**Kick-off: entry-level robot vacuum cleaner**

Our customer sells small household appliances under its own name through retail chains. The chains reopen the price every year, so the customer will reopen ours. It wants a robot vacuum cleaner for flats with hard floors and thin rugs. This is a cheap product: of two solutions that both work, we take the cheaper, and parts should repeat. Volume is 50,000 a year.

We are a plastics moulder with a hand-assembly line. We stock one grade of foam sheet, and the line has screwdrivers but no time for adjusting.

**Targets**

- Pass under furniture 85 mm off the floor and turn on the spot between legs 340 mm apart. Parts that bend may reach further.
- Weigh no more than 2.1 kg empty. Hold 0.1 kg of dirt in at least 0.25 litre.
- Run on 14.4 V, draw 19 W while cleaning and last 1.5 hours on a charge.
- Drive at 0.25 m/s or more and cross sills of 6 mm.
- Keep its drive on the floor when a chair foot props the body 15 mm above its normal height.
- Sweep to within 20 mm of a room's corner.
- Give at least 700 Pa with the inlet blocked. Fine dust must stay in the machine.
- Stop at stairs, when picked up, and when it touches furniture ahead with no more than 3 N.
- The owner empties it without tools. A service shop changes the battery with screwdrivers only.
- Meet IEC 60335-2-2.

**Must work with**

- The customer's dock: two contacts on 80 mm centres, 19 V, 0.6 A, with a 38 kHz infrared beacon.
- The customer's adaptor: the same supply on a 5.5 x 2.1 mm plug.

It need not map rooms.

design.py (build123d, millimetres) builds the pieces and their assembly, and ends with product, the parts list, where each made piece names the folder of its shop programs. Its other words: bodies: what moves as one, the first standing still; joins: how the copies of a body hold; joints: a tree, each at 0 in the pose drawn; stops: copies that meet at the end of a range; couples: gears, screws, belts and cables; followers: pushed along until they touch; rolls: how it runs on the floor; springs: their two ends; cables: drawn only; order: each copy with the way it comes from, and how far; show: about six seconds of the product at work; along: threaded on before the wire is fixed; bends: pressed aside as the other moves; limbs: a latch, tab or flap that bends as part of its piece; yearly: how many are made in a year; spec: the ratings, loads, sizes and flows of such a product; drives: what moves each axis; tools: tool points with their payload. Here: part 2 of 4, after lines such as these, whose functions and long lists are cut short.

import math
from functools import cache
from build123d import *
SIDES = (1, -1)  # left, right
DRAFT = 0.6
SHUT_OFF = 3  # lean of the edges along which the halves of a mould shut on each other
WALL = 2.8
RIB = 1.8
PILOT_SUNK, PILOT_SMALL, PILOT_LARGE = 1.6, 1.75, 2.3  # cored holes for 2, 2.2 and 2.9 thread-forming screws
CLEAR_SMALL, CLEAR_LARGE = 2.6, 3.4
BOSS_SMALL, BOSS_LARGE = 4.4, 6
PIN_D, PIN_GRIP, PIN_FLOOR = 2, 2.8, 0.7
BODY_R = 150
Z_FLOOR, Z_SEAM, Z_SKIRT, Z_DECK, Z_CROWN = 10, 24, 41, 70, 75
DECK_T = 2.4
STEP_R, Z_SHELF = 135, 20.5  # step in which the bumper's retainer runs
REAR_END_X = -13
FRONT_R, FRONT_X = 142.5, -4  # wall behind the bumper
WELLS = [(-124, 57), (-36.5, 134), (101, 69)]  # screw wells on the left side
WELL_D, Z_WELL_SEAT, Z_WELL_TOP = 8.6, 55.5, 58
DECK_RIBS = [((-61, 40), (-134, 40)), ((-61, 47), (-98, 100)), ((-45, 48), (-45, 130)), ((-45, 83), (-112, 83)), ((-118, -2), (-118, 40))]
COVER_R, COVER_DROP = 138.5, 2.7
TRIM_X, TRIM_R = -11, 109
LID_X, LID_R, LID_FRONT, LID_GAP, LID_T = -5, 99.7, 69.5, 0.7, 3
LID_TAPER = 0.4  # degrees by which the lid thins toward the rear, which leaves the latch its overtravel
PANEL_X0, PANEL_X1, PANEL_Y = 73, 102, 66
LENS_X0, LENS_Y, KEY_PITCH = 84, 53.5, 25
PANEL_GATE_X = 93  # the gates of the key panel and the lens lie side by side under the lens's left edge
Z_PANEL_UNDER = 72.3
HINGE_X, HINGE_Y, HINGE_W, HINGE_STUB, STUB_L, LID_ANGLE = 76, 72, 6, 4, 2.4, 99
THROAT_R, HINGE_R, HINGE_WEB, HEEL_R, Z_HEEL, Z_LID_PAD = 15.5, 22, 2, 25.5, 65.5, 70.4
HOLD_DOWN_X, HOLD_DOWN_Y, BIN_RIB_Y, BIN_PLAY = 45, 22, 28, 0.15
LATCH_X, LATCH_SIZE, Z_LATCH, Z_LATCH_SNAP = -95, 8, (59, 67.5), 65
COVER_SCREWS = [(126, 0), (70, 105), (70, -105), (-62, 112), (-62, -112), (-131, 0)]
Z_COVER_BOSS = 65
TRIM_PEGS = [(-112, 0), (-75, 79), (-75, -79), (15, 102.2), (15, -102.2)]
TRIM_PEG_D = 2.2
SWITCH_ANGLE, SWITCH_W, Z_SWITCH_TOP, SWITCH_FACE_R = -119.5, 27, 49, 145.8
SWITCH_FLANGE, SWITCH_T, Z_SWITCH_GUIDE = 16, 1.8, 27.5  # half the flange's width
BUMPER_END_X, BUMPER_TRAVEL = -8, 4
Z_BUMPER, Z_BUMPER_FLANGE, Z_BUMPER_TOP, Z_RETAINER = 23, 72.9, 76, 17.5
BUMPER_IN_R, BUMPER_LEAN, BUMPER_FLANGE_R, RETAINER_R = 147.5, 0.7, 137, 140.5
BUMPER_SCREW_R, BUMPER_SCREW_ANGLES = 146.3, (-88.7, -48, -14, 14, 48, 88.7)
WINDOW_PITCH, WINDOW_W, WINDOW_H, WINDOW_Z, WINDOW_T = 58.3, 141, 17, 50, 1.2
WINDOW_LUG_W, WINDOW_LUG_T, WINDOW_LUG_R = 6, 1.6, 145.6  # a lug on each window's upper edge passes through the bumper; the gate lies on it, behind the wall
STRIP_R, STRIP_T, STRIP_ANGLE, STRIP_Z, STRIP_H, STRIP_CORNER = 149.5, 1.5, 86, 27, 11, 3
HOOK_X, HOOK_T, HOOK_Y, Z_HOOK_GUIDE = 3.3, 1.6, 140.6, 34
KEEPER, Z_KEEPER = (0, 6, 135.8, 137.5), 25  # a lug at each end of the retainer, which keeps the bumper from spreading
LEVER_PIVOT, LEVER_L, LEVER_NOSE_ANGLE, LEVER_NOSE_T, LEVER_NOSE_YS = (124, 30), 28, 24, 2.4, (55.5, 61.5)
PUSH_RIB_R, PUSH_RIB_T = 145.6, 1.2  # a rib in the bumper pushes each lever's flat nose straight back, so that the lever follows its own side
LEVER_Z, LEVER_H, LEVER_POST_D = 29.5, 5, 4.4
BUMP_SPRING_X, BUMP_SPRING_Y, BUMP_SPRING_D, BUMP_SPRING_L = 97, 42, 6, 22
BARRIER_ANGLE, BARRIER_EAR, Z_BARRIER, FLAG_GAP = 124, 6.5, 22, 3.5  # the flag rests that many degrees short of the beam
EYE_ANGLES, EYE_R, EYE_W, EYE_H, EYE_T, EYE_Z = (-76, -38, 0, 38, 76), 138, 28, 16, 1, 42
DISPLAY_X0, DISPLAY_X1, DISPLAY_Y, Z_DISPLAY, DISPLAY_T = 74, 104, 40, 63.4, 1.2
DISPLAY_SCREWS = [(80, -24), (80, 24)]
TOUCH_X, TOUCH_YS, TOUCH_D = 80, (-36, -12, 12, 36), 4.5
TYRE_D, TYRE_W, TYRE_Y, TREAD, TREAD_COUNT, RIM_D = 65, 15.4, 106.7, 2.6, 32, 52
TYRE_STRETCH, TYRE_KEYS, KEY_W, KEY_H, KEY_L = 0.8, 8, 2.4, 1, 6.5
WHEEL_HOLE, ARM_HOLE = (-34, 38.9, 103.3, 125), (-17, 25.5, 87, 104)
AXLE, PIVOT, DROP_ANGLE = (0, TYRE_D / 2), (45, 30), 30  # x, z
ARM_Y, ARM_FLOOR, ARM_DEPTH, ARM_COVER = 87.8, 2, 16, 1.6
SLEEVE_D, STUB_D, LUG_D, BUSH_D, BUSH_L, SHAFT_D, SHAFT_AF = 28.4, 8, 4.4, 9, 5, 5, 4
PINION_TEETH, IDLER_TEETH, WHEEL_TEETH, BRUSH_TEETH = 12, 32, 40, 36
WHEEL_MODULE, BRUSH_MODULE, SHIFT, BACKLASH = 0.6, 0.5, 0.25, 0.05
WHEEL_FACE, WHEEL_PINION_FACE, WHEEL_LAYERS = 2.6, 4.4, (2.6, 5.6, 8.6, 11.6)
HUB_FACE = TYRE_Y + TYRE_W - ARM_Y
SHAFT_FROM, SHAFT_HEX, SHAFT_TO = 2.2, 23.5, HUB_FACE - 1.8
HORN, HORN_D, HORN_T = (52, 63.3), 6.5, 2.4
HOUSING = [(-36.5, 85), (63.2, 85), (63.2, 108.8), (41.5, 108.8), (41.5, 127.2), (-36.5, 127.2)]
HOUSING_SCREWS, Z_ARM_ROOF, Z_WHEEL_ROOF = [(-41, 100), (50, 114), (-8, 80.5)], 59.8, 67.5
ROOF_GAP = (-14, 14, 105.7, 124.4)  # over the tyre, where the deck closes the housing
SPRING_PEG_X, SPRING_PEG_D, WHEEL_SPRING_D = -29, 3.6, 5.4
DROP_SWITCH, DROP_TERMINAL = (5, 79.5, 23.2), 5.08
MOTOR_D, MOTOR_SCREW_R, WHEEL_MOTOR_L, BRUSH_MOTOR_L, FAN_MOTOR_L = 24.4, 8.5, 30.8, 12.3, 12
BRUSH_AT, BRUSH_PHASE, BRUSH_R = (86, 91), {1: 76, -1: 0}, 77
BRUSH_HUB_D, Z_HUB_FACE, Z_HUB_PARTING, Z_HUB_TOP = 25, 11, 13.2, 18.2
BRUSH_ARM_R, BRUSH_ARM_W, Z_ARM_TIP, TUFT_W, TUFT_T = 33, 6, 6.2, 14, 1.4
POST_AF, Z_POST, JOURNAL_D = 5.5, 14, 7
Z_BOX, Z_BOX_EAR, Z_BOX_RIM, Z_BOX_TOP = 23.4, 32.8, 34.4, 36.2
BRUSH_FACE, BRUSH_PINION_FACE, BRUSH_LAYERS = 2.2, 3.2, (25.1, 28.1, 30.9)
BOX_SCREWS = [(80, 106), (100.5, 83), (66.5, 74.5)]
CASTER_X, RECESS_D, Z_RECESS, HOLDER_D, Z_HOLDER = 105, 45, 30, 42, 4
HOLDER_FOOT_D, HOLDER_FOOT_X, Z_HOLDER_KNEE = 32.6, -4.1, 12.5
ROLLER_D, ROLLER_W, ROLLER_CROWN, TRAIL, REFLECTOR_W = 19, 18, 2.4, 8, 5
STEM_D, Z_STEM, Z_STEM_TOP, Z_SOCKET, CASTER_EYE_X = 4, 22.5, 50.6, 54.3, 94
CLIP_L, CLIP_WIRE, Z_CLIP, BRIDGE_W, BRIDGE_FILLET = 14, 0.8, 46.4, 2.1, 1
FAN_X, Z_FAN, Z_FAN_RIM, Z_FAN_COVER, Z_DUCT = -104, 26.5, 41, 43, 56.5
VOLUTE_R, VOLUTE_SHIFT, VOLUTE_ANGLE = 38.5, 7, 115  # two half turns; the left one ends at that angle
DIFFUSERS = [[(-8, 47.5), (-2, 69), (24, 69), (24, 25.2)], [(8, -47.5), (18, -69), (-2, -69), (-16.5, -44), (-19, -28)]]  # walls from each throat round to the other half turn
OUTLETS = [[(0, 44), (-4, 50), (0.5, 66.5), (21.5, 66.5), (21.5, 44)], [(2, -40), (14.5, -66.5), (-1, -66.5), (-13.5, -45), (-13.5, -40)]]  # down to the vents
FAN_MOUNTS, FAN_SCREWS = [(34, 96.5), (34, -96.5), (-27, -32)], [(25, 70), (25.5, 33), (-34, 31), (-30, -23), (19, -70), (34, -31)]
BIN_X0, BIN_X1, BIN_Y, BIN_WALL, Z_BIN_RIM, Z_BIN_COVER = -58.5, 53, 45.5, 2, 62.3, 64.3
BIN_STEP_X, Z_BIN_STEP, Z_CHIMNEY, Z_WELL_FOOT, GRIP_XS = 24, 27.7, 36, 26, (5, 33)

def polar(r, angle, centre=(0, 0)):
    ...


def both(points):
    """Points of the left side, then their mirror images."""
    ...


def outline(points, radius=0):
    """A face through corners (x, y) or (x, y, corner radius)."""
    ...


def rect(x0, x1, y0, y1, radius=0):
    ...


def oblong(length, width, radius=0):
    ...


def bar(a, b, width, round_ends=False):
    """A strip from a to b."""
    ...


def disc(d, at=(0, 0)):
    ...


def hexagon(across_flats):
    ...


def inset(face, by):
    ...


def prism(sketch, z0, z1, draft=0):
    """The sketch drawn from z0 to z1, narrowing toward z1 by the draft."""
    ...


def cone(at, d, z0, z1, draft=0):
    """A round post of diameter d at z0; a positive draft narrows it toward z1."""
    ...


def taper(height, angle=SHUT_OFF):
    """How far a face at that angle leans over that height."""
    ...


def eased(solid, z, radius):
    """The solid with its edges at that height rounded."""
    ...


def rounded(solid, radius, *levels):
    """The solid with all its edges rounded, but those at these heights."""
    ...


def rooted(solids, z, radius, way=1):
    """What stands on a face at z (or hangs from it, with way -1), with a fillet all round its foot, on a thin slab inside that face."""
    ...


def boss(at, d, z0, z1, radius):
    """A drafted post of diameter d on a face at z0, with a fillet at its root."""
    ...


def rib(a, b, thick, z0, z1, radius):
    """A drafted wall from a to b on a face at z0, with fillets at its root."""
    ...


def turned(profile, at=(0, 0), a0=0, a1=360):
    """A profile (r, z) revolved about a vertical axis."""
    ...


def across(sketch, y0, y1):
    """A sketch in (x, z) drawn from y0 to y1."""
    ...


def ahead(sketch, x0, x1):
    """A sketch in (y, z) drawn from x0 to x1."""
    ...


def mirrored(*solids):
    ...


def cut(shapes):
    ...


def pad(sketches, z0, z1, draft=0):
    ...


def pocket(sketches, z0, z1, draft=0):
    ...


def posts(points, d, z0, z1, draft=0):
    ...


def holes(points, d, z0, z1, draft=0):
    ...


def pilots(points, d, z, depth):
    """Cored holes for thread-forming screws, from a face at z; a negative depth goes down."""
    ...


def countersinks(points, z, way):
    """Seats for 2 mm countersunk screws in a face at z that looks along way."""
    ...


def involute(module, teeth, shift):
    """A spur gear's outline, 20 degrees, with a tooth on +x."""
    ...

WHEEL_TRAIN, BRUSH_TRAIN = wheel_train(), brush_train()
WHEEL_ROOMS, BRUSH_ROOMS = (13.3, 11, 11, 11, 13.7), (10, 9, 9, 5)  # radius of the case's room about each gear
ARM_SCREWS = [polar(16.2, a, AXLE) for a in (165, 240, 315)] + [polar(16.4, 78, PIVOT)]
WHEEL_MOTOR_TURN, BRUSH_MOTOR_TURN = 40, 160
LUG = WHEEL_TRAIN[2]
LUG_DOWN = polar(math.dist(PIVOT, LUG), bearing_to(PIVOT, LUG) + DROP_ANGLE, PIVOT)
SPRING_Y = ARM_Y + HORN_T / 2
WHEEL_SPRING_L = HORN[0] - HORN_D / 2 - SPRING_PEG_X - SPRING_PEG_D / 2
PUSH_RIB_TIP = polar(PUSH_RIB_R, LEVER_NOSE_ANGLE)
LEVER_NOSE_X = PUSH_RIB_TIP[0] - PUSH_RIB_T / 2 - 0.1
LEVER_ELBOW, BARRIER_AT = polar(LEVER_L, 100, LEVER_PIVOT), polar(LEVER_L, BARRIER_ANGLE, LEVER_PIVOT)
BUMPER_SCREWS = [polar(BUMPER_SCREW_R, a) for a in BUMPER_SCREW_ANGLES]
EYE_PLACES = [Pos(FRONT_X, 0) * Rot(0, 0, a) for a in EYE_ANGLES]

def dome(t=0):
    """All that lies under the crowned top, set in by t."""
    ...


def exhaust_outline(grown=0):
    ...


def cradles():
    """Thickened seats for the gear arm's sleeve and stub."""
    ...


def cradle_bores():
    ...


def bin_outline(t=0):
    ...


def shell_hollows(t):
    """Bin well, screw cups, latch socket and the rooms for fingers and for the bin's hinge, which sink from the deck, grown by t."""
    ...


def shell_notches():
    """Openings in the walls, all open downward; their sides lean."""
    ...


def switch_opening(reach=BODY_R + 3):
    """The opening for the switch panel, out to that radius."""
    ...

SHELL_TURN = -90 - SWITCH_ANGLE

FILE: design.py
@cache
def make_top_shell():
    """It lies as in its mould, where the switch panel's opening faces -y, the way that its slide draws."""
    under = Z_DECK - DECK_T
    root = DECK_T / 2
    rear = [(0, under), (142.2, under, root), (142.6, 72.1, root), (BODY_R - WALL - 0.45, 71.4, root), (BODY_R - WALL, Z_SEAM + 0.1), (BODY_R, Z_SEAM + 0.1), (BODY_R - 0.8, 73.4, 1.2), (140.4, 74.4, 0.6), (140, Z_DECK, root), (0, Z_DECK)]
    closed = [(140.3, Z_SEAM + 0.1), (BODY_R - 1, Z_SEAM + 0.1), (BODY_R - 1.8, 72.6), (140.9, 73.2)]
    skirt = [(0, under), (FRONT_R - WALL - 0.2, under, root), (FRONT_R - WALL + 0.2, Z_SKIRT), (FRONT_R - 0.1, Z_SKIRT), (FRONT_R - 0.4, Z_DECK), (0, Z_DECK)]
    with BuildPart() as front:
        add(turned(skirt, (FRONT_X, 0), 180, 540))
        add(prism(rect(REAR_END_X - 1.5, BODY_R, -BODY_R, BODY_R), Z_DECK + 1, Z_SEAM, DRAFT), mode=Mode.INTERSECT)
    with BuildPart() as shell:
        add(turned(rear))
        add(turned(closed) & prism(rect(REAR_END_X - 2.6, BODY_R + 9, -BODY_R - 9, BODY_R + 9), Z_CROWN, Z_SEAM, 0.5))
        add(prism(rect(-2 * BODY_R, REAR_END_X, -2 * BODY_R, 2 * BODY_R), Z_SEAM, Z_CROWN, 0.5), mode=Mode.INTERSECT)
        add(front.part)
        add(rooted(shell_hollows(DECK_T), under, root, -1) & cone((FRONT_X / 2, 0), 2 * (COVER_R - 1), Z_SEAM, Z_DECK))
        add([boss(p, BOSS_LARGE + 0.2, under, Z_WELL_TOP, root / 2) for p in both(WELLS)])
        posts(DISPLAY_SCREWS, BOSS_SMALL, Z_DISPLAY + DISPLAY_T, under + 1, -1)
        pad([Pos(DISPLAY_X1 - 1, y) * oblong(1.6, 6) for y in (-20, 20)], under + 1, Z_DISPLAY + DISPLAY_T, 1)
        pad([Pos(HINGE_X, s * HINGE_Y) * oblong(8, HINGE_W + 2 * STUB_L + 4) for s in SIDES], under + 1, under - 1.6)
        pad([Pos(HINGE_X - HINGE_R - 2, s * HINGE_Y) * oblong(12, HINGE_W + 14, 2) for s in SIDES], under + 1, Z_HEEL)  # the open lid's heels stop under these
        pad([place * rect(EYE_R - 1.6, EYE_R + 3, s * EYE_W / 2 - 1.7, s * EYE_W / 2 + 1.7) for place in EYE_PLACES for s in SIDES], under + 1, Z_SKIRT, DRAFT)
        add(mirrored(*(prism(bar(a, b, 1.6), under + 1, under - 9, DRAFT) for a, b in DECK_RIBS)))
        add(switch_guides())
        cut(shell_hollows(0))
        pocket(bin_outline(-2.6), Z_DECK, Z_DECK - 1.7, 45)  # lead-in
        cut([*shell_notches(), switch_opening()])
        pocket([place * rect(EYE_R - 0.2, EYE_R + EYE_T + 0.2, -EYE_W / 2 - 0.25, EYE_W / 2 + 0.25) for place in EYE_PLACES], Z_SKIRT - 1, EYE_Z + EYE_H, 0.5)  # slots of the obstacle boards
        cut(hook_notches())
        pocket([rect(HINGE_X - HINGE_R - 0.5, HINGE_X + 15, s * (HINGE_Y - HINGE_W / 2 - 0.5), s * (HINGE_Y + HINGE_W / 2 + 0.3)) for s in SIDES], Z_DECK, Z_HEEL - 1, DRAFT)
        add(mirrored(across(bin_rib(), BIN_RIB_Y - 0.8, BIN_RIB_Y + 0.8)))
        cut(hinge_bores())
        pocket(rect(LENS_X0 + 1.6, PANEL_X1 - 1.2, -DISPLAY_Y + 1, DISPLAY_Y - 1, 1), under - 0.5, Z_DECK)
        holes([(TOUCH_X, y) for y in TOUCH_YS], TOUCH_D + 0.6, under - 2, Z_DECK)
        pilots(both(WELLS), PILOT_LARGE, Z_WELL_TOP, 10)
        holes(DISPLAY_SCREWS, PILOT_SMALL, Z_DISPLAY, Z_DECK)
        holes(COVER_SCREWS, CLEAR_SMALL, Z_COVER_BOSS - 2, Z_DECK)
        holes(TRIM_PEGS, TRIM_PEG_D + 0.3, under - 1, Z_DECK)
        holes([(PANEL_GATE_X, LENS_Y)], 7, Z_DECK, Z_DECK - 0.7, 45)  # a dimple clears the vestiges of the panel's and the lens's gates
    return shell.part.rotate(Axis.Z, SHELL_TURN, transform=True)


def switch_guides():
    """An angle on each side, tied to the wall and the deck, takes a push on the switch panel."""
    back, side = SWITCH_FACE_R - SWITCH_T + 0.12, SWITCH_FLANGE + 0.05
    angle = outline([(back - 2.9, side - 1.9), (back, side - 1.9), (back, side), (BODY_R - 2.6, side), (BODY_R - 2.9, side + 2.2), (back - 3.3, side + 2.2)])
    return [Rot(0, 0, SWITCH_ANGLE) * guide for guide in mirrored(prism(angle, Z_DECK + 2.4, Z_SWITCH_GUIDE, 0.5))]


def hook_notches():
    """They pass right through the wall behind the bumper, and widen upward."""
    play = 2.3 + taper(Z_DECK + 1 - Z_SKIRT)
    return mirrored(prism(rect(HOOK_X - BUMPER_TRAVEL - play, HOOK_X + play, HOOK_Y - play, BODY_R + 3), Z_DECK + 1, Z_SKIRT - 1, SHUT_OFF))


def hinge_bores():
    reach = HINGE_W / 2 + STUB_L + 0.4
    return mirrored(across(disc(HINGE_STUB + 0.3, (HINGE_X, Z_DECK)), HINGE_Y - reach, HINGE_Y + reach))


def bin_rib():
    """The side view of a rib in the well, which holds the bin back against the fan's seal."""
    return outline([(BIN_X1 + BIN_PLAY, Z_BIN_TOP - 1), (BIN_X1 + BIN_PLAY - 0.12, Z_WELL_FOOT), (BIN_X1 + 1.5, Z_WELL_FOOT), (BIN_X1 + 1.5, Z_DECK - 1.3)])


def round_front(radius, x, front):
    """A circle about x, cut straight at the front."""
    return disc(2 * radius, (x, 0)) - rect(front, BODY_R, -BODY_R, BODY_R)


def panel_outline(gap=0):
    return outline([(PANEL_X0 + 0.15 - gap, -PANEL_Y - gap, 1), (PANEL_X1 + gap, -PANEL_Y - gap, 2.5), (PANEL_X1 + gap, PANEL_Y + gap, 2.5), (PANEL_X0 + 0.15 - gap, PANEL_Y + gap, 1)])


def make_top_cover():
    with BuildPart() as cover:
        add(turned([(0, Z_DECK), (COVER_R, Z_DECK), (COVER_R, Z_DECK + 1.6), (COVER_R - 3.4, Z_CROWN + 1), (0, Z_CROWN + 1)]))
        add(dome(), mode=Mode.INTERSECT)
        pocket([round_front(TRIM_R + 0.15, TRIM_X, PANEL_X0 + 0.1), panel_outline(0.3)], Z_CROWN + 1, Z_DECK - 1, 1)
        posts(COVER_SCREWS, BOSS_SMALL + 0.2, Z_DECK + 1, Z_COVER_BOSS, 1)
        holes(COVER_SCREWS, PILOT_SMALL, Z_COVER_BOSS, Z_DECK + 1)
        cut(hinge_bores())
    return cover.part


def make_trim_ring():
    with BuildPart() as ring:
        pad(round_front(TRIM_R, TRIM_X, PANEL_X0), Z_DECK, Z_CROWN, 1)
        add(dome(), mode=Mode.INTERSECT)
        pocket(round_front(LID_R + LID_GAP + 0.1, LID_X, LID_FRONT + 1.6), Z_CROWN + 1, Z_DECK - 1, 1)
        posts(TRIM_PEGS, TRIM_PEG_D, Z_DECK + 1, Z_DECK - 2.6)
    return ring.part


def make_key_panel():
    with BuildPart() as panel:
        pad(panel_outline(), Z_DECK, Z_CROWN, 1)
        add(dome(), mode=Mode.INTERSECT)
        pocket(rect(LENS_X0, BODY_R, -LENS_Y, LENS_Y, 1.5), Z_CROWN + 1, Z_DECK - 1, 1)
        pocket(rect(PANEL_X0 + 1.5, LENS_X0 - 1.3, -DISPLAY_Y, DISPLAY_Y), Z_DECK - 1, Z_PANEL_UNDER)
        pocket([rect(PANEL_X0 + 1.5, LENS_X0 - 1.3, s * (DISPLAY_Y + 1.2), s * (PANEL_Y - 2)) for s in SIDES], Z_DECK - 1, Z_DECK + 1.9)
        pocket([rect(LENS_X0, PANEL_X1 - 2, s * (LENS_Y + 2), s * (PANEL_Y - 2), 1) for s in SIDES], Z_DECK - 1, Z_DECK + 1.5)
        cut([prism(Pos((PANEL_X0 + LENS_X0) / 2, k * KEY_PITCH) * oblong(8, 1), Z_DECK, Z_CROWN) - dome(0.2) for k in (-1, 0, 1)])  # lines between the four keys
    return panel.part


def make_display_lens():
    with BuildPart() as lens:
        pad(rect(LENS_X0 + 0.2, PANEL_X1, -LENS_Y + 0.2, LENS_Y - 0.2, 1.4), Z_DECK, Z_CROWN, 1)
        add(dome(), mode=Mode.INTERSECT)
        pocket(rect(LENS_X0 + 1.6, PANEL_X1 - 1.4, -LENS_Y + 2, LENS_Y - 2, 0.6), Z_DECK - 1, Z_PANEL_UNDER - 0.2)
    return lens.part


def gooseneck_room():
    """All that lies outside the left gooseneck's inner face, which leans."""
    return prism(rect(HINGE_X - HEEL_R - 2, HINGE_X + 18, HINGE_Y - HINGE_W / 2 - 0.2, 2 * BODY_R), Z_CROWN, Z_DECK - HEEL_R - 2, 0.5)

def gooseneck():
    """The left one. Its spoke and heel are laid out as they stand when the lid is open, about the hinge."""
    heel, inner = Z_HEEL - Z_DECK, HINGE_Y - HINGE_W / 2 - 1
    bow = [polar(HINGE_R, a) for a in (178, 234, 278 + 11)], [polar(THROAT_R, a) for a in (177, 230, LID_ANGLE + 181.2)]
    tip = math.sqrt(HEEL_R**2 - heel**2)
    spoke = [(Rot(0, 0, LID_ANGLE) * Pos(*p)).position for p in ((-math.sqrt(HINGE_R**2 - heel**2), heel), (-tip, heel), (-tip + 2.2, heel - 5.5), (-14, -7), (-1, -3.4), (0.3, -0.4))]
    with BuildSketch() as side:
        with BuildLine():
            ThreePointArc(*bow[0][:2], spoke[0])
            Polyline(*spoke, bow[1][2])
            ThreePointArc(*bow[1][::-1])
            Line(bow[1][0], bow[0][0])
        make_face()
    with BuildPart() as plate:
        pad(side.sketch, HINGE_W + 1, 0, DRAFT)
        pocket(outline([(4, -8), (4.9, -8), (10, -19.6), (5, -18.6)]), -1, HINGE_W - HINGE_WEB)  # cored from the side, so that it is a channel
        cut(turned([(THROAT_R + HINGE_WEB - 0.1, -1), (HINGE_R - HINGE_WEB + 0.1, -1), (HINGE_R - HINGE_WEB, HINGE_W - HINGE_WEB), (THROAT_R + HINGE_WEB, HINGE_W - HINGE_WEB)], a0=177, a1=280))
    upright = Location(Plane((HINGE_X, HINGE_Y + HINGE_W / 2, Z_DECK), x_dir=(1, 0, 0), z_dir=(0, -1, 0)))
    return (upright * plate.part & gooseneck_room()) + across(disc(HINGE_STUB, (HINGE_X, Z_DECK)), inner + 1 - STUB_L, HINGE_Y + HINGE_W / 2 + STUB_L)


def make_lid():
    plan = prism(round_front(LID_R, LID_X, LID_FRONT), Z_CROWN + 1, Z_DECK, 2)
    with BuildPart() as lid:
        add(plan)
        add(dome(), mode=Mode.INTERSECT)
        cut(Pos(HINGE_X, 0, Z_DECK) * Rot(0, LID_TAPER, 0) * Pos(-HINGE_X, 0, -Z_DECK) * dome(LID_T))
        add(mirrored(plan & prism(rect(HINGE_X - HEEL_R - 10, HINGE_X, HINGE_Y - HINGE_W / 2 - 8, BODY_R), Z_PANEL_UNDER, Z_LID_PAD, 20), gooseneck()))
        posts([(LATCH_X, 0)], 5.6, Z_PANEL_UNDER, Z_LATCH[1] + 1.3, 1)
        pad([Pos(HOLD_DOWN_X, s * HOLD_DOWN_Y) * oblong(1.6, 12) for s in SIDES], Z_PANEL_UNDER + 0.5, Z_BIN_TOP + 0.05, 1)  # hold the bin down on the inlet's seal
        holes([(LATCH_X, 0)], 2.95, Z_LATCH[1], Z_PANEL_UNDER - 0.3)
    return lid.part


# ---------------------------------------------------------------- bumper

def bumper_skin(t):
    """The bumper's leaning outer face, set in by t."""
    return turned([(0, Z_BUMPER), (BODY_R - t, Z_BUMPER), (BODY_R - BUMPER_LEAN - t, Z_BUMPER_TOP), (0, Z_BUMPER_TOP)], a0=180, a1=540)


def window_block(gap):
    return ahead(Pos(0, WINDOW_Z) * oblong(WINDOW_W + 2 * gap, WINDOW_H + 2 * gap, 1.5), 100, BODY_R + 5)


def eye_openings():
    """The openings behind the windows, for the eyes and the windows' lugs: those in front, and those on the left."""
    top, half = WINDOW_Z + WINDOW_H / 2 + 0.2, WINDOW_LUG_W / 2 + 0.3
    front = ahead((Pos(0, WINDOW_Z) * oblong(EYE_W + 2, WINDOW_H - 5, 2) + rect(-half, half, WINDOW_Z, top)).face(), BUMPER_IN_R - 4, BODY_R + 5)
    x0, x1 = (polar(s * half, WINDOW_PITCH + 90, polar(r, WINDOW_PITCH))[0] for s, r in ((1, BUMPER_IN_R - 1), (-1, BODY_R - WINDOW_T)))
    left = [across(rect(x0, x1, top - WINDOW_LUG_T - 0.4, top), polar(BUMPER_IN_R, WINDOW_PITCH)[1] - 6, BODY_R + 5)]
    for angle in EYE_ANGLES[3:]:
        (x1, y), (x0, _) = (polar(BUMPER_IN_R + 0.6, angle + s * 6, (-1, 0)) for s in (-1, 1))
        left.append(across(rect(x0, x1, WINDOW_Z - WINDOW_H / 2 + 2.5, WINDOW_Z + WINDOW_H / 2 - 2.5, 2), y - 5, BODY_R + 5))
    return front, left


def end_diagonal(z):
    """The radius at which the mould's parting crosses the bumper's end faces: outside at the foot, inside under the flange."""
    return BODY_R - 0.1 - taper(z - Z_BUMPER, 3.3)


def strip_ends(gap=0):
    """The side view of the buffer strip, with its round corners."""
    return across(rect(polar(BODY_R, STRIP_ANGLE)[0] - gap, 2 * BODY_R, STRIP_Z - gap, STRIP_Z + STRIP_H + gap, STRIP_CORNER + gap), -2 * BODY_R, 2 * BODY_R)


def end_facet():
    """What is cut from the left end inside that diagonal, so that this half of the face has its draft toward the core."""
    sections = []
    for z in (Z_BUMPER, Z_BUMPER_FLANGE):
        x = BUMPER_END_X + taper(z - Z_BUMPER, DRAFT)
        y = math.sqrt(end_diagonal(z) ** 2 - x**2)
        sections.append((Pos(0, 0, z) * outline([(x - 1, y + 2.6), (x + 1.5, y - 3.9), (x - 1, y - 3.9)])).outer_wire())
    return Solid.make_loft(sections, ruled=True)


@cache
def make_bumper():
    profile = [(BUMPER_IN_R, Z_BUMPER), (BODY_R, Z_BUMPER), (BODY_R - BUMPER_LEAN, Z_BUMPER_TOP - 1.3, 1.2), (BUMPER_FLANGE_R + 0.1, Z_BUMPER_TOP, 0.5), (BUMPER_FLANGE_R, Z_BUMPER_FLANGE), (BUMPER_IN_R - 0.6, Z_BUMPER_FLANGE, 0.8)]
    with BuildPart() as seats:
        add([Rot(0, 0, k * WINDOW_PITCH) * window_block(0.2) for k in (-1, 0, 1)])
        add(mirrored(across(Pos(13.3, WINDOW_Z) * oblong(10, WINDOW_H + 0.4, 1.5), 140, BODY_R + 5)))  # lets the side slides draw out
        cut(bumper_skin(WINDOW_T))
    with BuildPart() as bumper:
        add(turned(profile, a0=-100, a1=100))
        add(prism(rect(BUMPER_END_X, 2 * BODY_R, -2 * BODY_R, 2 * BODY_R), Z_BUMPER, Z_BUMPER_TOP + 1, DRAFT), mode=Mode.INTERSECT)
        cut(mirrored(end_facet()))
        posts(BUMPER_SCREWS, BOSS_SMALL - 0.4, Z_BUMPER, Z_BUMPER_FLANGE + 0.5, -0.5)
        hook = rect(HOOK_X - HOOK_T / 2 - 0.44, HOOK_X + HOOK_T / 2 + 0.44, HOOK_Y - 0.44, BUMPER_SCREW_R)
        push_rib = bar(PUSH_RIB_TIP, polar(BUMPER_IN_R + 0.3, LEVER_NOSE_ANGLE), PUSH_RIB_T + 2 * taper(Z_BUMPER_FLANGE + 0.5 - Z_BUMPER, 0.5), True)
        add(mirrored(*(prism(sketch, Z_BUMPER_FLANGE + 0.5, Z_BUMPER, 0.5) for sketch in (hook, push_rib))))
        cut(seats.part)
        front, left = eye_openings()
        cut([front, *mirrored(*left)])
        cut(turned([(STRIP_R, Z_BUMPER), (BODY_R + 1, Z_BUMPER), (BODY_R + 1, WINDOW_Z), (STRIP_R, WINDOW_Z)], a0=-90, a1=90) & strip_ends(0.2))
        pilots(BUMPER_SCREWS, PILOT_SMALL, Z_BUMPER, 10)
    return bumper.part


def make_bumper_window():
    with BuildPart() as window:
        add(window_block(0))
        cut(bumper_skin(WINDOW_T))
        add(bumper_skin(0), mode=Mode.INTERSECT)
        top = WINDOW_Z + WINDOW_H / 2
        pad(rect(WINDOW_LUG_R, BODY_R - WINDOW_T, -WINDOW_LUG_W / 2, WINDOW_LUG_W / 2), top - WINDOW_LUG_T, top)
    return window.part


def make_buffer_strip():
    with BuildPart() as strip:
        add(turned([(STRIP_R, Z_BUMPER), (STRIP_R + STRIP_T, Z_BUMPER), (STRIP_R + STRIP_T, WINDOW_Z), (STRIP_R, WINDOW_Z)], a0=-90, a1=90))
        add(strip_ends(), mode=Mode.INTERSECT)
    return strip.part


Z_RETAINER_FLANGE = Z_SHELF - 0.3


def make_bumper_retainer():
    profile = [(RETAINER_R, Z_RETAINER), (BODY_R - 0.5, Z_RETAINER, 2), (BODY_R, Z_BUMPER - 1), (BODY_R, Z_BUMPER), (BODY_R - 1.9, Z_BUMPER), (BODY_R - 2.1, Z_RETAINER_FLANGE), (RETAINER_R, Z_RETAINER_FLANGE)]
    with BuildPart() as retainer:
        add(turned(profile, a0=-100, a1=100))
        pocket(rect(-BODY_R, BUMPER_END_X, -2 * BODY_R, 2 * BODY_R), Z_FLOOR, Z_SEAM)
        reliefs = [(0, 19, 146), (76, 20, 146.8), (-76, 20, 146.8)]  # round the floor sensors
        pocket([Rot(0, 0, a) * outline([(130, -w - 12), (r, -w, 3), (r, w, 3), (130, w + 12)]) for a, w, r in reliefs], Z_FLOOR, Z_SEAM)
        holes(both([(BRUSH_AT[0] + 2, BRUSH_AT[1])]), BRUSH_HUB_D + 6.5, Z_FLOOR, Z_SEAM)
        x0, x1, y0, y1 = KEEPER
        ear = outline([(x0 - 4, RETAINER_R + 1), (x0 - 1, y0 - 0.2), (x1 + 1, y0 - 0.2), (x1 + 2.5, RETAINER_R + 1)])
        add(mirrored(prism(ear, Z_RETAINER, Z_RETAINER_FLANGE), prism(rect(*KEEPER), Z_RETAINER_FLANGE, Z_KEEPER, DRAFT)))
        posts(BUMPER_SCREWS, 6.6, Z_RETAINER + 1, Z_BUMPER, 1)
        holes(BUMPER_SCREWS, 4.7, Z_RETAINER - 1, Z_BUMPER - 2, 1)
        holes(BUMPER_SCREWS, CLEAR_SMALL, Z_RETAINER, Z_BUMPER)
    return retainer.part


def make_bumper_lever():
    """The left lever, about its middle plane; turned over, it is the right one."""
    h, seat = LEVER_H / 2, BUMP_SPRING_X + BUMP_SPRING_L
    with BuildPart() as lever:
        posts([LEVER_PIVOT], LEVER_POST_D + 3.6, -h, h)
        pad([bar(LEVER_PIVOT, LEVER_ELBOW, 2.8, True), bar(LEVER_ELBOW, (LEVER_NOSE_X - LEVER_NOSE_T / 2, sum(LEVER_NOSE_YS) / 2), 2.8)], -h, h)
        pad(rect(LEVER_NOSE_X - LEVER_NOSE_T, LEVER_NOSE_X, *LEVER_NOSE_YS, 0.5), -h, h)
        add(turned([(LEVER_L - 0.6, -h), (LEVER_L + 0.6, -h), (LEVER_L + 0.6, h), (LEVER_L - 0.6, h)], LEVER_PIVOT, 100, BARRIER_ANGLE - FLAG_GAP))  # flag
        pad(rect(seat, seat + 2.4, BUMP_SPRING_Y - 3.2, BUMP_SPRING_Y + 3.2), -h, h)
        add(ahead(disc(3.8, (BUMP_SPRING_Y, 0)), seat - 4, seat + 1))  # peg in the spring
        holes([LEVER_PIVOT], LEVER_POST_D + 0.25, -h, h)
    return lever.part


# ---------------------------------------------------------------- drive wheels
# The gear arm's pieces lie in (x, height), with z pointing outward from the motor's face. They are drawn for the right side.

def motor_screws(at, turn):
    return [polar(MOTOR_SCREW_R, turn + a, at) for a in (0, 180)]


def arm_rooms():
    return [eased(cone(p, 2 * r + 0.3, ARM_DEPTH, ARM_FLOOR, DRAFT), ARM_FLOOR, RIB / 2) for p, r in zip(WHEEL_TRAIN, WHEEL_ROOMS)]


def gear_seats():
    """Each compound gear's pin, with the heights of its two faces."""
    return [(p, z, z + WHEEL_FACE + WHEEL_PINION_FACE) for p, z in zip(WHEEL_TRAIN[3:0:-1], WHEEL_LAYERS)]


@cache
def arm_case():
    with BuildPart() as case:
        for p, r in zip(WHEEL_TRAIN, WHEEL_ROOMS):
            posts([p], 2 * (r + RIB) + 0.2, 0, ARM_DEPTH, DRAFT)
        posts(ARM_SCREWS, BOSS_SMALL + 0.2, 0, ARM_DEPTH, DRAFT)
        pad(outline([(PIVOT[0] - 6, PIVOT[1] + 10), (PIVOT[0] + 11, PIVOT[1] + 9), (HORN[0] + 2.8, HORN[1]), (HORN[0] - 2.8, HORN[1])]), 0, HORN_T)  # horn for the spring
        posts([HORN], HORN_D, 0, HORN_T)
        cut(arm_rooms())
        posts([PIVOT], SLEEVE_D, 0, -4.6, DRAFT)
        cut(eased(cone(PIVOT, MOTOR_D + 0.35, -5, 0, DRAFT), 0, RIB / 2))
        add(boss(LUG, LUG_D, 0, -10, 0.6))
        add(boss(AXLE, BUSH_D + 3.2, ARM_FLOOR, ARM_FLOOR + BUSH_L, RIB / 2))
        holes([AXLE], BUSH_D + 0.02, ARM_FLOOR + BUSH_L, ARM_FLOOR, DRAFT)
        for p, low, _ in gear_seats():
            add(boss(p, 4.6, ARM_FLOOR, low - 0.15, min(RIB, low - ARM_FLOOR) / 2))
            holes([p], PIN_D - 0.02, PIN_FLOOR, ARM_DEPTH)
            holes([p], PIN_D + 0.02, PIN_FLOOR + PIN_GRIP, ARM_DEPTH, -DRAFT)
        holes([PIVOT], 6.1, -1, ARM_FLOOR)
        holes(motor_screws(PIVOT, WHEEL_MOTOR_TURN), 2.3, -1, ARM_FLOOR)
        countersinks(motor_screws(PIVOT, WHEEL_MOTOR_TURN), ARM_FLOOR, 1)
        pilots(ARM_SCREWS, PILOT_SUNK, ARM_DEPTH, -9)
        holes([HORN], 2.4, 0, HORN_T)
    return case.part


@cache
def arm_cover():
    top = ARM_DEPTH + ARM_COVER
    with BuildPart() as cover:
        for p, r in zip(WHEEL_TRAIN[1:], WHEEL_ROOMS[1:]):
            posts([p], 2 * (r + RIB), ARM_DEPTH, top)
        posts([AXLE], RIM_D - 2.5, ARM_DEPTH, top)  # shields the wheel's open side
        posts(ARM_SCREWS[3:], 6, ARM_DEPTH, top)
        posts([AXLE], BUSH_D + 3.4, top, ARM_DEPTH + BUSH_L + 1.4, DRAFT)
        posts([PIVOT], STUB_D, top, top + 4.4, DRAFT)
        holes([PIVOT], STUB_D - 3.2, ARM_DEPTH, top + 2.8, 1)
        holes([AXLE], BUSH_D + 0.02, ARM_DEPTH, ARM_DEPTH + BUSH_L, DRAFT)
        holes([AXLE], SHAFT_D + 1, ARM_DEPTH, top + 6)
        for p, _, high in gear_seats():
            posts([p], 4.6, top - 0.5, high + 0.15, DRAFT)
            holes([p], PIN_D + 0.12, top - PIN_FLOOR, 0, -DRAFT)  # blind, so that the pin is captive
        countersinks(ARM_SCREWS, top, 1)
    return cover.part


def make_right_arm_case():
    return arm_case()


def make_left_arm_case():
    return arm_case().mirror(Plane.XZ)


def make_right_arm_cover():
    return arm_cover()


def make_left_arm_cover():
    return arm_cover().mirror(Plane.XZ)


def pinion(module, face):
    with BuildPart() as gear:
        extrude(involute(module, PINION_TEETH, SHIFT), face, dir=(0, 0, 1))
        holes([(0, 0)], PIN_D - 0.06, 0, face)
    return gear.part


def compound_gear(module, face, pinion_face):
    with BuildPart() as gear:
        extrude(involute(module, IDLER_TEETH, -SHIFT), face, dir=(0, 0, 1))
        pad(involute(module, PINION_TEETH, SHIFT), face, face + pinion_face)
        holes([(0, 0)], PIN_D + 0.08, 0, face + pinion_face)
    return gear.part


def make_wheel_pinion():
    return pinion(WHEEL_MODULE, WHEEL_FACE + 1)


def make_wheel_compound_gear():
    return compound_gear(WHEEL_MODULE, WHEEL_FACE, WHEEL_PINION_FACE)


OUTPUT_FACE, OUTPUT_RECESS = 4, (4.5, 9, 2.2)  # the recess's radii and its floor
OUTPUT_HUB = WHEEL_LAYERS[3] - ARM_FLOOR - BUSH_L - 0.3


def make_wheel_output_gear():
    with BuildPart() as gear:
        extrude(involute(WHEEL_MODULE, WHEEL_TEETH, -SHIFT), OUTPUT_FACE, dir=(0, 0, 1))
        posts([(0, 0)], SHAFT_D + 4, 0, -OUTPUT_HUB, 1)
        r0, r1, floor = OUTPUT_RECESS
        cut(turned([(r0, floor), (r1, floor), (r1 + 0.1, OUTPUT_FACE), (r0 - 0.1, OUTPUT_FACE)]))
        holes([(0, 0)], SHAFT_D - 0.06, -OUTPUT_HUB, OUTPUT_FACE)
    return gear.part


WHEEL_SCREW_D, WHEEL_SCREW_DEPTH, SHAFT_CHAMFER = 2.5, 7.5, 0.18


def make_wheel_shaft():
    with BuildPart() as shaft:
        posts([(0, 0)], SHAFT_D - 0.04, SHAFT_FROM, SHAFT_HEX)
        chamfer(shaft.edges().filter_by(GeomType.CIRCLE), SHAFT_CHAMFER)
        pad(hexagon(SHAFT_AF - 0.05), SHAFT_HEX, SHAFT_TO)
        holes([(0, 0)], WHEEL_SCREW_D, SHAFT_TO, SHAFT_TO - WHEEL_SCREW_DEPTH)
    return shaft.part


def tyre_keys(gap):
    return [Rot(0, 0, (k + 0.5) * 360 / TYRE_KEYS) * rect(RIM_D / 2 - 0.8 - 5 * gap, RIM_D / 2 + KEY_H + gap, -KEY_W / 2 - gap, KEY_W / 2 + gap) for k in range(TYRE_KEYS)]


def make_wheel_hub():
    r, inner = RIM_D / 2, HUB_FACE - TYRE_W
    with BuildPart() as hub:
        add(turned([(0, HUB_FACE), (r - 2.4, HUB_FACE), (r - 2.1, HUB_FACE + 0.3), (r + 0.04, HUB_FACE + 0.3), (r + 0.2, inner), (r - 1.3, inner), (r - 1.6, SHAFT_TO, 0.8), (4.1, SHAFT_TO, 0.6), (3.9, ARM_DEPTH + BUSH_L + 1.7), (0, ARM_DEPTH + BUSH_L + 1.7)]))
        pad([bar(polar(3.6, a), polar(r - 1, a), 1.3) for a in range(30, 360, 60)], SHAFT_TO + 0.5, SHAFT_TO - 4.5, 1)  # ribs
        pad(tyre_keys(0), inner, inner + KEY_L, DRAFT)
        pocket(hexagon(SHAFT_AF + 0.15), SHAFT_HEX, SHAFT_TO, 0.5)
        holes([(0, 0)], SHAFT_D + 0.2, inner, SHAFT_HEX + 0.3)
        holes([(0, 0)], WHEEL_SCREW_D + 0.3, SHAFT_TO - 1, HUB_FACE)
    return hub.part


def make_tyre():
    r, root, rib = TYRE_D / 2, TYRE_D / 2 - TREAD, 0.7
    lug = outline([(root - 0.5, -1.9), (r - 0.02, -1.1), (r - 0.02, 1.1), (root - 0.5, 1.9)])
    with BuildPart() as tyre:
        posts([(0, 0)], 2 * root, -TYRE_W / 2, TYRE_W / 2)
        posts([(0, 0)], TYRE_D - 1, -rib, rib)
        for row, s in enumerate(SIDES):
            pad([Rot(0, 0, (k + row / 2) * 360 / TREAD_COUNT) * lug for k in range(TREAD_COUNT)], s * rib, s * TYRE_W / 2)
        holes([(0, 0)], RIM_D - TYRE_STRETCH, -TYRE_W / 2, TYRE_W / 2)
        pocket(tyre_keys(0.05), -TYRE_W / 2, KEY_L - TYRE_W / 2, DRAFT)
    return tyre.part


def housing_room(t):
    """The left wheel housing's outside, set in by t."""
    (x0, y0), _, _, (x1, _), (_, y1), _ = HOUSING
    z_roof, radius = Z_ARM_ROOF - t * 0.95, RIB + 0.8 - t
    low = eased(prism(inset(outline(HOUSING, 3), t), PIVOT[1], z_roof, DRAFT), z_roof, radius)
    high = prism(rect(x0 + t, x1 - t, WHEEL_HOLE[2] + t, y1 - t, 3 - t), PIVOT[1], Z_WHEEL_ROOF - t * 0.95, DRAFT)
    arch = across(rect(x0 - 0.2 + t, x1 + 0.2 - t, 0, Z_WHEEL_ROOF + 0.2 - t, 22 - t), y0, y1 + 1)
    return low + rounded((high & arch).solid(), radius, PIVOT[1])


def housing_notches():
    slot = outline([(LUG_DOWN[0] - 3.6, PIVOT[1] - 1), (LUG[0] + 3.7, PIVOT[1] - 1), (LUG[0] + 2.7, LUG[1] + LUG_D / 2), (LUG_DOWN[0] - 1.5, LUG[1] + LUG_D / 2)])
    return [*cradle_bores(), across(slot, ARM_Y - 6, ARM_Y)]  # the slot's roof stops the arm


@cache
def make_left_wheel_housing():
    with BuildPart() as housing:
        add(housing_room(0))
        pad([bar(p, q, 8, True) for p, q in zip(HOUSING_SCREWS, [(-36, 100), (50, 108), (-8, 86)])], PIVOT[1], PIVOT[1] + 2)
        cut(housing_room(RIB))
        for cradle, bore in zip(cradles(), (SLEEVE_D, STUB_D)):
            add(prism(cradle, PIVOT[1], PIVOT[1] + bore / 2 + 2, DRAFT) - housing_room(RIB / 2))
            add(prism(cradle, Z_ARM_ROOF - 1, PIVOT[1], DRAFT) & housing_room(RIB / 3))
        posts([(SPRING_PEG_X, SPRING_Y)], SPRING_PEG_D, Z_ARM_ROOF - 1, Z_WHEEL_ROOF)
        cut(housing_notches())
        pocket(rect(*ROOF_GAP, 2), Z_WHEEL_ROOF - 3, Z_WHEEL_ROOF)
        x, y, z = DROP_SWITCH
        pad(rect(x - 10, x - 2.5, y + 2, HOUSING[0][1] + 1), PIVOT[1], PIVOT[1] + 2)  # a finger that keeps the drop switch in its seat
        pad(rect(x - 6, x - 2.5, y + 2, HOUSING[0][1] - 1.6), PIVOT[1], z + 5.05)
        pocket(rect(28.5, HORN[0] + 5.5, ARM_Y - 0.5, ARM_Y + HORN_T + 0.6), Z_ARM_ROOF - 3, Z_WHEEL_ROOF)
        holes(HOUSING_SCREWS, CLEAR_LARGE, PIVOT[1], PIVOT[1] + 2)
    return housing.part


def make_right_wheel_housing():
    return make_left_wheel_housing().mirror(Plane.XZ)


def coil(outer, wire, length):
    with BuildPart() as spring:
        Cylinder(outer / 2, length, align=(Align.CENTER, Align.CENTER, Align.MIN))
        holes([(0, 0)], outer - 2 * wire, 0, length)
    return spring.part


WHEEL_SPRING_WIRE, BUMP_SPRING_WIRE, TOUCH_WIRE = 0.55, 0.45, 0.3
TOUCH_L = Z_PANEL_UNDER - Z_DISPLAY - DISPLAY_T


def make_wheel_spring():
    return coil(WHEEL_SPRING_D, WHEEL_SPRING_WIRE, WHEEL_SPRING_L)


def make_bumper_spring():
    return coil(BUMP_SPRING_D, BUMP_SPRING_WIRE, BUMP_SPRING_L)


def make_touch_spring():
    return coil(TOUCH_D, TOUCH_WIRE, TOUCH_L)


# ---------------------------------------------------------------- side brushes, drawn for the left side

BOX_WALL = 1.4
Z_BOX_FLOOR, Z_BOX_PIN = Z_BOX + BOX_WALL, Z_BOX - 1.3
Z_NOSE = Z_HUB_TOP + 1.2  # the felt only just touches


def box_rooms(t):
    return [eased(cone(p, 2 * (r + t) + 0.2, Z_BOX_RIM, Z_BOX_FLOOR - t, DRAFT), Z_BOX_FLOOR - t, BOX_WALL / 2 + t) for p, r in zip(BRUSH_TRAIN, BRUSH_ROOMS)]


def box_ears():
    return [bar(p, q, 5.6, True) for p, q in zip(BOX_SCREWS, (BRUSH_TRAIN[0], BRUSH_TRAIN[2], BRUSH_TRAIN[1]))]


def brush_gear_seats():
    return [(p, z, z + BRUSH_FACE + BRUSH_PINION_FACE) for p, z in zip(BRUSH_TRAIN[1:3], BRUSH_LAYERS)]


@cache
def make_left_brush_case():
    with BuildPart() as case:
        add(box_rooms(BOX_WALL))
        pad(box_ears(), Z_BOX_EAR, Z_BOX_RIM)
        cut(box_rooms(0))
        posts([BRUSH_AT], JOURNAL_D + 3.4, BRUSH_LAYERS[0] - 0.1, Z_BOX + 1, DRAFT)
        add(boss(BRUSH_AT, JOURNAL_D + 3.4, Z_BOX, Z_NOSE, BOX_WALL / 2))
        holes([BRUSH_AT], JOURNAL_D + 0.2, BRUSH_LAYERS[0], Z_NOSE, DRAFT)
        for p, low, _ in brush_gear_seats():
            posts([p], 4, Z_BOX + 1, low - 0.15, DRAFT)
            add(boss(p, 4.4, Z_BOX, Z_BOX_PIN, BOX_WALL / 2))
            holes([p], PIN_D - 0.02, Z_BOX_PIN, Z_BOX_RIM)
        holes(BOX_SCREWS, CLEAR_SMALL, Z_BOX_EAR, Z_BOX_RIM)
    return case.part


@cache
def make_left_brush_cover():
    motor = BRUSH_TRAIN[3]
    with BuildPart() as cover:
        for p, r in zip(BRUSH_TRAIN, BRUSH_ROOMS[:3] + (10,)):
            posts([p], 2 * (r + BOX_WALL), Z_BOX_RIM, Z_BOX_TOP)
        pad(box_ears(), Z_BOX_RIM, Z_BOX_TOP)
        for p, _, high in brush_gear_seats():
            posts([p], 4, Z_BOX_TOP - 1, high + 0.15, DRAFT)
            holes([p], PIN_D + 0.06, Z_BOX, Z_BOX_TOP)
        holes([motor], 6.1, Z_BOX_RIM, Z_BOX_TOP)
        countersinks(motor_screws(motor, BRUSH_MOTOR_TURN), Z_BOX_RIM, -1)
        holes(BOX_SCREWS, CLEAR_SMALL, Z_BOX_RIM, Z_BOX_TOP)
    return cover.part


def make_right_brush_case():
    return make_left_brush_case().mirror(Plane.XZ)


def make_right_brush_cover():
    return make_left_brush_cover().mirror(Plane.XZ)


def make_brush_pinion():
    return pinion(BRUSH_MODULE, BRUSH_PINION_FACE)


def make_brush_compound_gear():
    return compound_gear(BRUSH_MODULE, BRUSH_FACE, BRUSH_PINION_FACE)


def make_brush_output_gear():
    with BuildPart() as gear:
        pad(involute(BRUSH_MODULE, BRUSH_TEETH, -SHIFT), BRUSH_LAYERS[0], BRUSH_LAYERS[1] - 0.3)
        posts([(0, 0)], JOURNAL_D, BRUSH_LAYERS[0], Z_HUB_TOP + 0.2, DRAFT)
        pad(hexagon(POST_AF), Z_HUB_TOP + 0.2, Z_POST, DRAFT)
        holes([(0, 0)], 3.8, BRUSH_LAYERS[1], Z_NOSE + 1, 1)
        holes([(0, 0)], PILOT_SMALL, Z_POST, Z_BOX)
    return gear.part


BRUSH_SLOPE = (Z_HUB_PARTING - Z_ARM_TIP) / (BRUSH_ARM_R - BRUSH_HUB_D / 2)
TUFT_ROOT = BRUSH_ARM_R - 7
Z_BRUSH_SCREW = Z_POST - 1.3


def arm_height(r):
    return Z_ARM_TIP + BRUSH_SLOPE * (BRUSH_ARM_R - r)


def sloping(r0, r1, thick):
    """The side view of a brush arm."""
    return outline([(r, arm_height(r) + s * thick / 2) for r, s in ((r0, -1), (r1, -1), (r1, 1), (r0, 1))])


def tuft_root():
    return across(sloping(TUFT_ROOT, BRUSH_ARM_R + 1, TUFT_T), -1.8, 1.8)


def make_bristle_tuft():
    strands, start, h = 11, BRUSH_ARM_R + 0.5, TUFT_T / 2
    with BuildSketch() as side:
        with BuildLine():
            for s in SIDES:
                ThreePointArc((start, arm_height(start) + s * h), (55, 2.2 + s * h), (BRUSH_R, 0.8 + s * h))
            Line((start, arm_height(start) - h), (start, arm_height(start) + h))
            Line((BRUSH_R, 0.8 - h), (BRUSH_R, 0.8 + h))
        make_face()
    with BuildPart() as tuft:
        spread = [k / (strands - 1) - 0.5 for k in range(strands)]
        pad([bar((start - 1, 2.7 * f), (BRUSH_R - 0.6 - 1.3 * (k % 3), TUFT_W * f), 0.7) for k, f in enumerate(spread)], 0, Z_FLOOR)
        add(across(side.sketch.face(), -TUFT_W, TUFT_W), mode=Mode.INTERSECT)
        add(tuft_root())
    return tuft.part

def make_brush_hub():
    r = BRUSH_HUB_D / 2
    with BuildPart() as hub:
        add(turned([(0, Z_HUB_FACE), (r - 2.5, Z_HUB_FACE, 4), (r, Z_HUB_PARTING), (r - 0.2, Z_HUB_TOP), (0, Z_HUB_TOP)]))
        plan = prism(outline([(0, -BRUSH_ARM_W / 2 - 0.6), (BRUSH_ARM_R, -BRUSH_ARM_W / 2 + 0.3), (BRUSH_ARM_R, BRUSH_ARM_W / 2 - 0.3), (0, BRUSH_ARM_W / 2 + 0.6)]), 0, Z_HUB_TOP)
        arm = (across(sloping(r - 2, BRUSH_ARM_R, 3.2), -5, 5) & plan) - tuft_root()
        add([Rot(0, 0, a) * arm for a in (0, 120, 240)])
        cut(turned([(5.2, Z_HUB_PARTING + 0.3), (r - 2, Z_HUB_PARTING + 0.3), (r - 1.8, Z_HUB_TOP), (5, Z_HUB_TOP)]))
        pocket(hexagon(POST_AF + 0.08), Z_POST, Z_HUB_TOP)
        holes([(0, 0)], 6.4, Z_HUB_FACE, Z_BRUSH_SCREW)
        holes([(0, 0)], CLEAR_SMALL, Z_HUB_FACE, Z_POST)
    return hub.part


# ---------------------------------------------------------------- caster, about its swivel

Z_ROLLER, Z_HOLDER_TOP, Z_HOLDER_RIM, CASTER_AXLE_L = ROLLER_D / 2, Z_RECESS - 0.6, Z_RECESS - 5, 26
HOLDER_WALL = 1.6
FINGER_T, FINGER_LEAN, FINGER_SLIT, Z_FINGER_BARB, Z_FINGER_TIP = 1.1, 4, 1, 6, 4.6  # the snaps for the axle
SLOT_FRONT, SLOT_END, Z_SLOT_ROOF = PIN_D / 2 + FINGER_T + FINGER_SLIT, CASTER_AXLE_L / 2 + 0.3, Z_ROLLER + PIN_D / 2


def roller_room(t):
    roof = ROLLER_D + 1.2 + t
    return eased(prism(Pos(-TRAIL, 0) * oblong(ROLLER_D + 1.6 + 2 * t, ROLLER_W + 1.2 + 2 * t, 4.4 + t), Z_HOLDER, roof, 1), roof, HOLDER_WALL / 2 + t)


def holder_bowl(t):
    """A leaning cone, whose long side rides up a sill ahead of the roller."""
    rings = ((HOLDER_FOOT_X, HOLDER_FOOT_D, Z_HOLDER + t), (0, HOLDER_D - 0.6, Z_HOLDER_KNEE + 0.6 * t), (0, HOLDER_D, Z_HOLDER_RIM))
    return Solid.make_loft([Pos(x, 0, z) * Wire.make_circle(d / 2 - t) for x, d, z in rings], ruled=True)


def axle_slots():
    """The axle bears on the roof and the rear cheek. The front cheek is a spring finger, which leans in as a whole and so strips from the mould."""
    r, back = PIN_D / 2, PIN_D / 2 + FINGER_T
    cheek = [(-r - 0.6, Z_HOLDER), (-r, Z_FINGER_BARB), (-r, Z_ROLLER)]
    finger = [(r, Z_ROLLER), (r - taper(Z_ROLLER - Z_FINGER_BARB, FINGER_LEAN), Z_FINGER_BARB), (r, Z_FINGER_TIP), (back - taper(Z_SLOT_ROOF - Z_FINGER_TIP, FINGER_LEAN), Z_FINGER_TIP)]
    slit = [(back, Z_SLOT_ROOF, 0.4), (SLOT_FRONT, Z_SLOT_ROOF, 0.4), (SLOT_FRONT + 0.1, Z_HOLDER)]
    slot, seat = (across(sketch, -SLOT_END, SLOT_END) for sketch in (outline(cheek + finger + slit), disc(PIN_D, (0, Z_ROLLER))))
    end_slits = mirrored(prism(rect(0, back + FINGER_SLIT / 2, SLOT_END - FINGER_SLIT, SLOT_END), Z_HOLDER, Z_SLOT_ROOF))
    return Pos(-TRAIL, 0) * (slot + seat + end_slits)


def make_caster_holder():
    roof = ROLLER_D + 1.2 + HOLDER_WALL
    guard = prism(rect(-HOLDER_D, ROLLER_D / 2 + 2.7 - TRAIL, -ROLLER_W / 2 - 2.3, ROLLER_W / 2 + 2.3, 5), Z_HOLDER, roof, 1)
    room = (holder_bowl(HOLDER_WALL) - eased(guard, roof, 1.5 * HOLDER_WALL)).solid()
    with BuildPart() as holder:
        add(holder_bowl(0))
        cut(rounded(room, HOLDER_WALL / 2, Z_HOLDER_RIM, Z_HOLDER_KNEE + 0.6 * HOLDER_WALL))
        walls = [prism(Pos(-TRAIL, 0) * rect(-2.7, SLOT_FRONT + HOLDER_WALL, -HOLDER_D / 2, HOLDER_D / 2), Z_HOLDER, Z_SLOT_ROOF + HOLDER_WALL, 1), prism(rect(2, HOLDER_D, -0.9, 0.9), Z_HOLDER, Z_HOLDER_RIM - 1, DRAFT)]
        add([wall & holder_bowl(0.5) for wall in walls])
        posts([(0, 0)], STEM_D + 3.7, roof - 1.5 * HOLDER_WALL, Z_HOLDER_TOP, 1)
        flanks = holder.faces().filter_by(Axis.Y, tolerance=1).filter_by_position(Axis.Y, -1, 1).filter_by_position(Axis.X, STEM_D, HOLDER_D)
        fillet([e for e in flanks.edges() if e.center().Z < Z_HOLDER_RIM - 1.01], 0.6)  # the rib's root
        cut(roller_room(0))
        cut(axle_slots())
        holes([(0, 0)], STEM_D - 0.08, Z_STEM, Z_HOLDER_TOP)
        pocket(Pos(CASTER_EYE_X - CASTER_X + 1, 0) * oblong(7, 16, 1), ROLLER_D, Z_RECESS)  # the sensor sees the reflectors pass here
    return holder.part


ROLLER_WEB, ROLLER_BORE_R, REFLECTOR_GATE_R = 1, 5.8, 6.8


def barrel(t=0):
    r, h = ROLLER_D / 2 - t, ROLLER_W / 2
    with BuildPart() as body:
        with BuildSketch(Plane.XZ):
            with BuildLine():
                ThreePointArc((r - ROLLER_CROWN, -h), (r, 0), (r - ROLLER_CROWN, h))
                Polyline((r - ROLLER_CROWN, h), (0, h), (0, -h), (r - ROLLER_CROWN, -h))
            make_face()
        revolve(axis=Axis.Z)
    return Rot(0, 0, 45) * body.part


def make_caster_roller():
    h = ROLLER_W / 2
    with BuildPart() as roller:
        add(barrel())
        for s in SIDES:
            room = prism(Rot(0, 0, 45 - 45 * s) * oblong(ROLLER_D + 2, REFLECTOR_W + 0.25), s * h, s * ROLLER_WEB, DRAFT) + cone((0, 0), 2 * ROLLER_BORE_R, s * ROLLER_WEB, s * h, -DRAFT)
            cut(room - cone((0, 0), 5.4, s * ROLLER_WEB, s * h, 1.5))
            holes([polar(k * REFLECTOR_GATE_R, 45 - 45 * s) for k in SIDES], 2.6, s * ROLLER_WEB, s * (ROLLER_WEB - 0.6), 10)  # clear the vestige of the reflector's gate
        cut([cone((0, 0), PIN_D + 0.12, 0, s * h, -0.5) for s in SIDES])
    return roller.part


def make_roller_reflector():
    """The code wheel of the travel sensor: one in each end of the roller, a quarter turn apart, gives four pulses a turn."""
    top = ROLLER_W / 2 - 0.2
    with BuildPart() as reflector:
        pad(oblong(ROLLER_D + 2, REFLECTOR_W), ROLLER_WEB, top, DRAFT)
        add(barrel(0.1), mode=Mode.INTERSECT)
        posts([(0, 0)], 2 * ROLLER_BORE_R - 0.1, ROLLER_WEB, top, DRAFT)
        holes([(0, 0)], 2 * ROLLER_BORE_R - 2.5, top, ROLLER_WEB, DRAFT)
    return reflector.part


STEM_R, STEM_GROOVE_D, STEM_GROOVE_W, STEM_CHAMFER = STEM_D / 2, 3, 1.2, 0.3
STEM_RAMP = STEM_R - STEM_GROOVE_D / 2
STEM_TIP = [(0.5, Z_STEM_TOP), (1.2, Z_STEM_TOP - 0.35), (STEM_R, Z_STEM_TOP - 2)]
STEM_GROOVE = [(STEM_R - deep, Z_CLIP + s * (STEM_GROOVE_W / 2 + STEM_RAMP - deep)) for s, deep in ((1, 0), (1, STEM_RAMP), (-1, STEM_RAMP), (-1, 0))]


def make_caster_stem():
    with BuildPart() as stem:
        add(turned([(0, Z_STEM_TOP), *STEM_TIP, *STEM_GROOVE, (STEM_R, Z_STEM + STEM_CHAMFER), (STEM_R - STEM_CHAMFER, Z_STEM), (0, Z_STEM)]))
    return stem.part


# ---------------------------------------------------------------- fan, about its axis

FAN_WALL = 1.7
Z_FAN_FLOOR = Z_FAN + 2


VOLUTE_TURNS = (VOLUTE_ANGLE, VOLUTE_ANGLE + 180)


def diffuser_lines():
    return [[polar(VOLUTE_SHIFT + VOLUTE_R - FAN_WALL / 2, a), *wall] for a, wall in zip(VOLUTE_TURNS, DIFFUSERS)]


def fan_plan():
    """Both half turns of the volute and both diffusers, seen from above."""
    r = VOLUTE_R + 0.3
    halves = [Rot(0, 0, a) * (disc(2 * r, (VOLUTE_SHIFT, 0)) & rect(-2 * r, 2 * r, 0, 2 * r)) for a in VOLUTE_TURNS]
    return halves + [inset(outline([(0, 0), *line]), -FAN_WALL / 2 - 0.35) for line in diffuser_lines()]


def make_fan_housing():
    root, inner, outer = FAN_WALL / 2, VOLUTE_R - FAN_WALL - 0.1, VOLUTE_R + 0.05
    wall = [(inner, Z_FAN_FLOOR, root), (inner - root, Z_FAN_FLOOR), (inner - root, Z_FAN + 1), (outer + root, Z_FAN + 1), (outer + root, Z_FAN_FLOOR), (outer, Z_FAN_FLOOR, root), (outer - 0.15, Z_FAN_RIM), (inner + 0.15, Z_FAN_RIM)]
    with BuildPart() as plan:
        add(mirrored(prism(Pos(-FAN_X, 0) * exhaust_outline(RIB), Z_FAN, Z_FAN_RIM)))  # roofs of the rooms over the vents
        pad(fan_plan() + [bar((x, 0.7 * y), (x, y), 8, True) for x, y in FAN_MOUNTS], Z_FAN, Z_FAN_RIM)
        holes(both([(WELLS[0][0] - FAN_X, WELLS[0][1])]), WELL_D + 5.4, Z_FAN, Z_FAN_RIM)
    with BuildPart() as housing:
        pad(oblong(2 * BODY_R, 2 * BODY_R), Z_FAN, Z_FAN_FLOOR)
        add([turned(wall, polar(VOLUTE_SHIFT, a), a, a + 180) for a in VOLUTE_TURNS])
        for line in diffuser_lines():
            add([rib(a, b, FAN_WALL + 0.1, Z_FAN_FLOOR, Z_FAN_RIM, root) for a, b in zip(line, line[1:])])
            add([boss(p, FAN_WALL + 0.5, Z_FAN_FLOOR, Z_FAN_RIM, root / 2) for p in line[:-1]])
        add(plan.part, mode=Mode.INTERSECT)
        posts(FAN_SCREWS, BOSS_SMALL + 0.2, Z_FAN, Z_FAN_RIM, DRAFT)
        pocket([outline(corners, 1.5) for corners in OUTLETS], Z_FAN, Z_FAN_FLOOR)
        pilots(FAN_SCREWS, PILOT_SMALL, Z_FAN_RIM, -10)
        holes(FAN_MOUNTS, CLEAR_LARGE, Z_FAN, Z_FAN_FLOOR)
        holes([(0, 0)], 6.1, Z_FAN, Z_FAN_FLOOR)
        countersinks(motor_screws((0, 0), 0), Z_FAN_FLOOR, 1)
    return housing.part
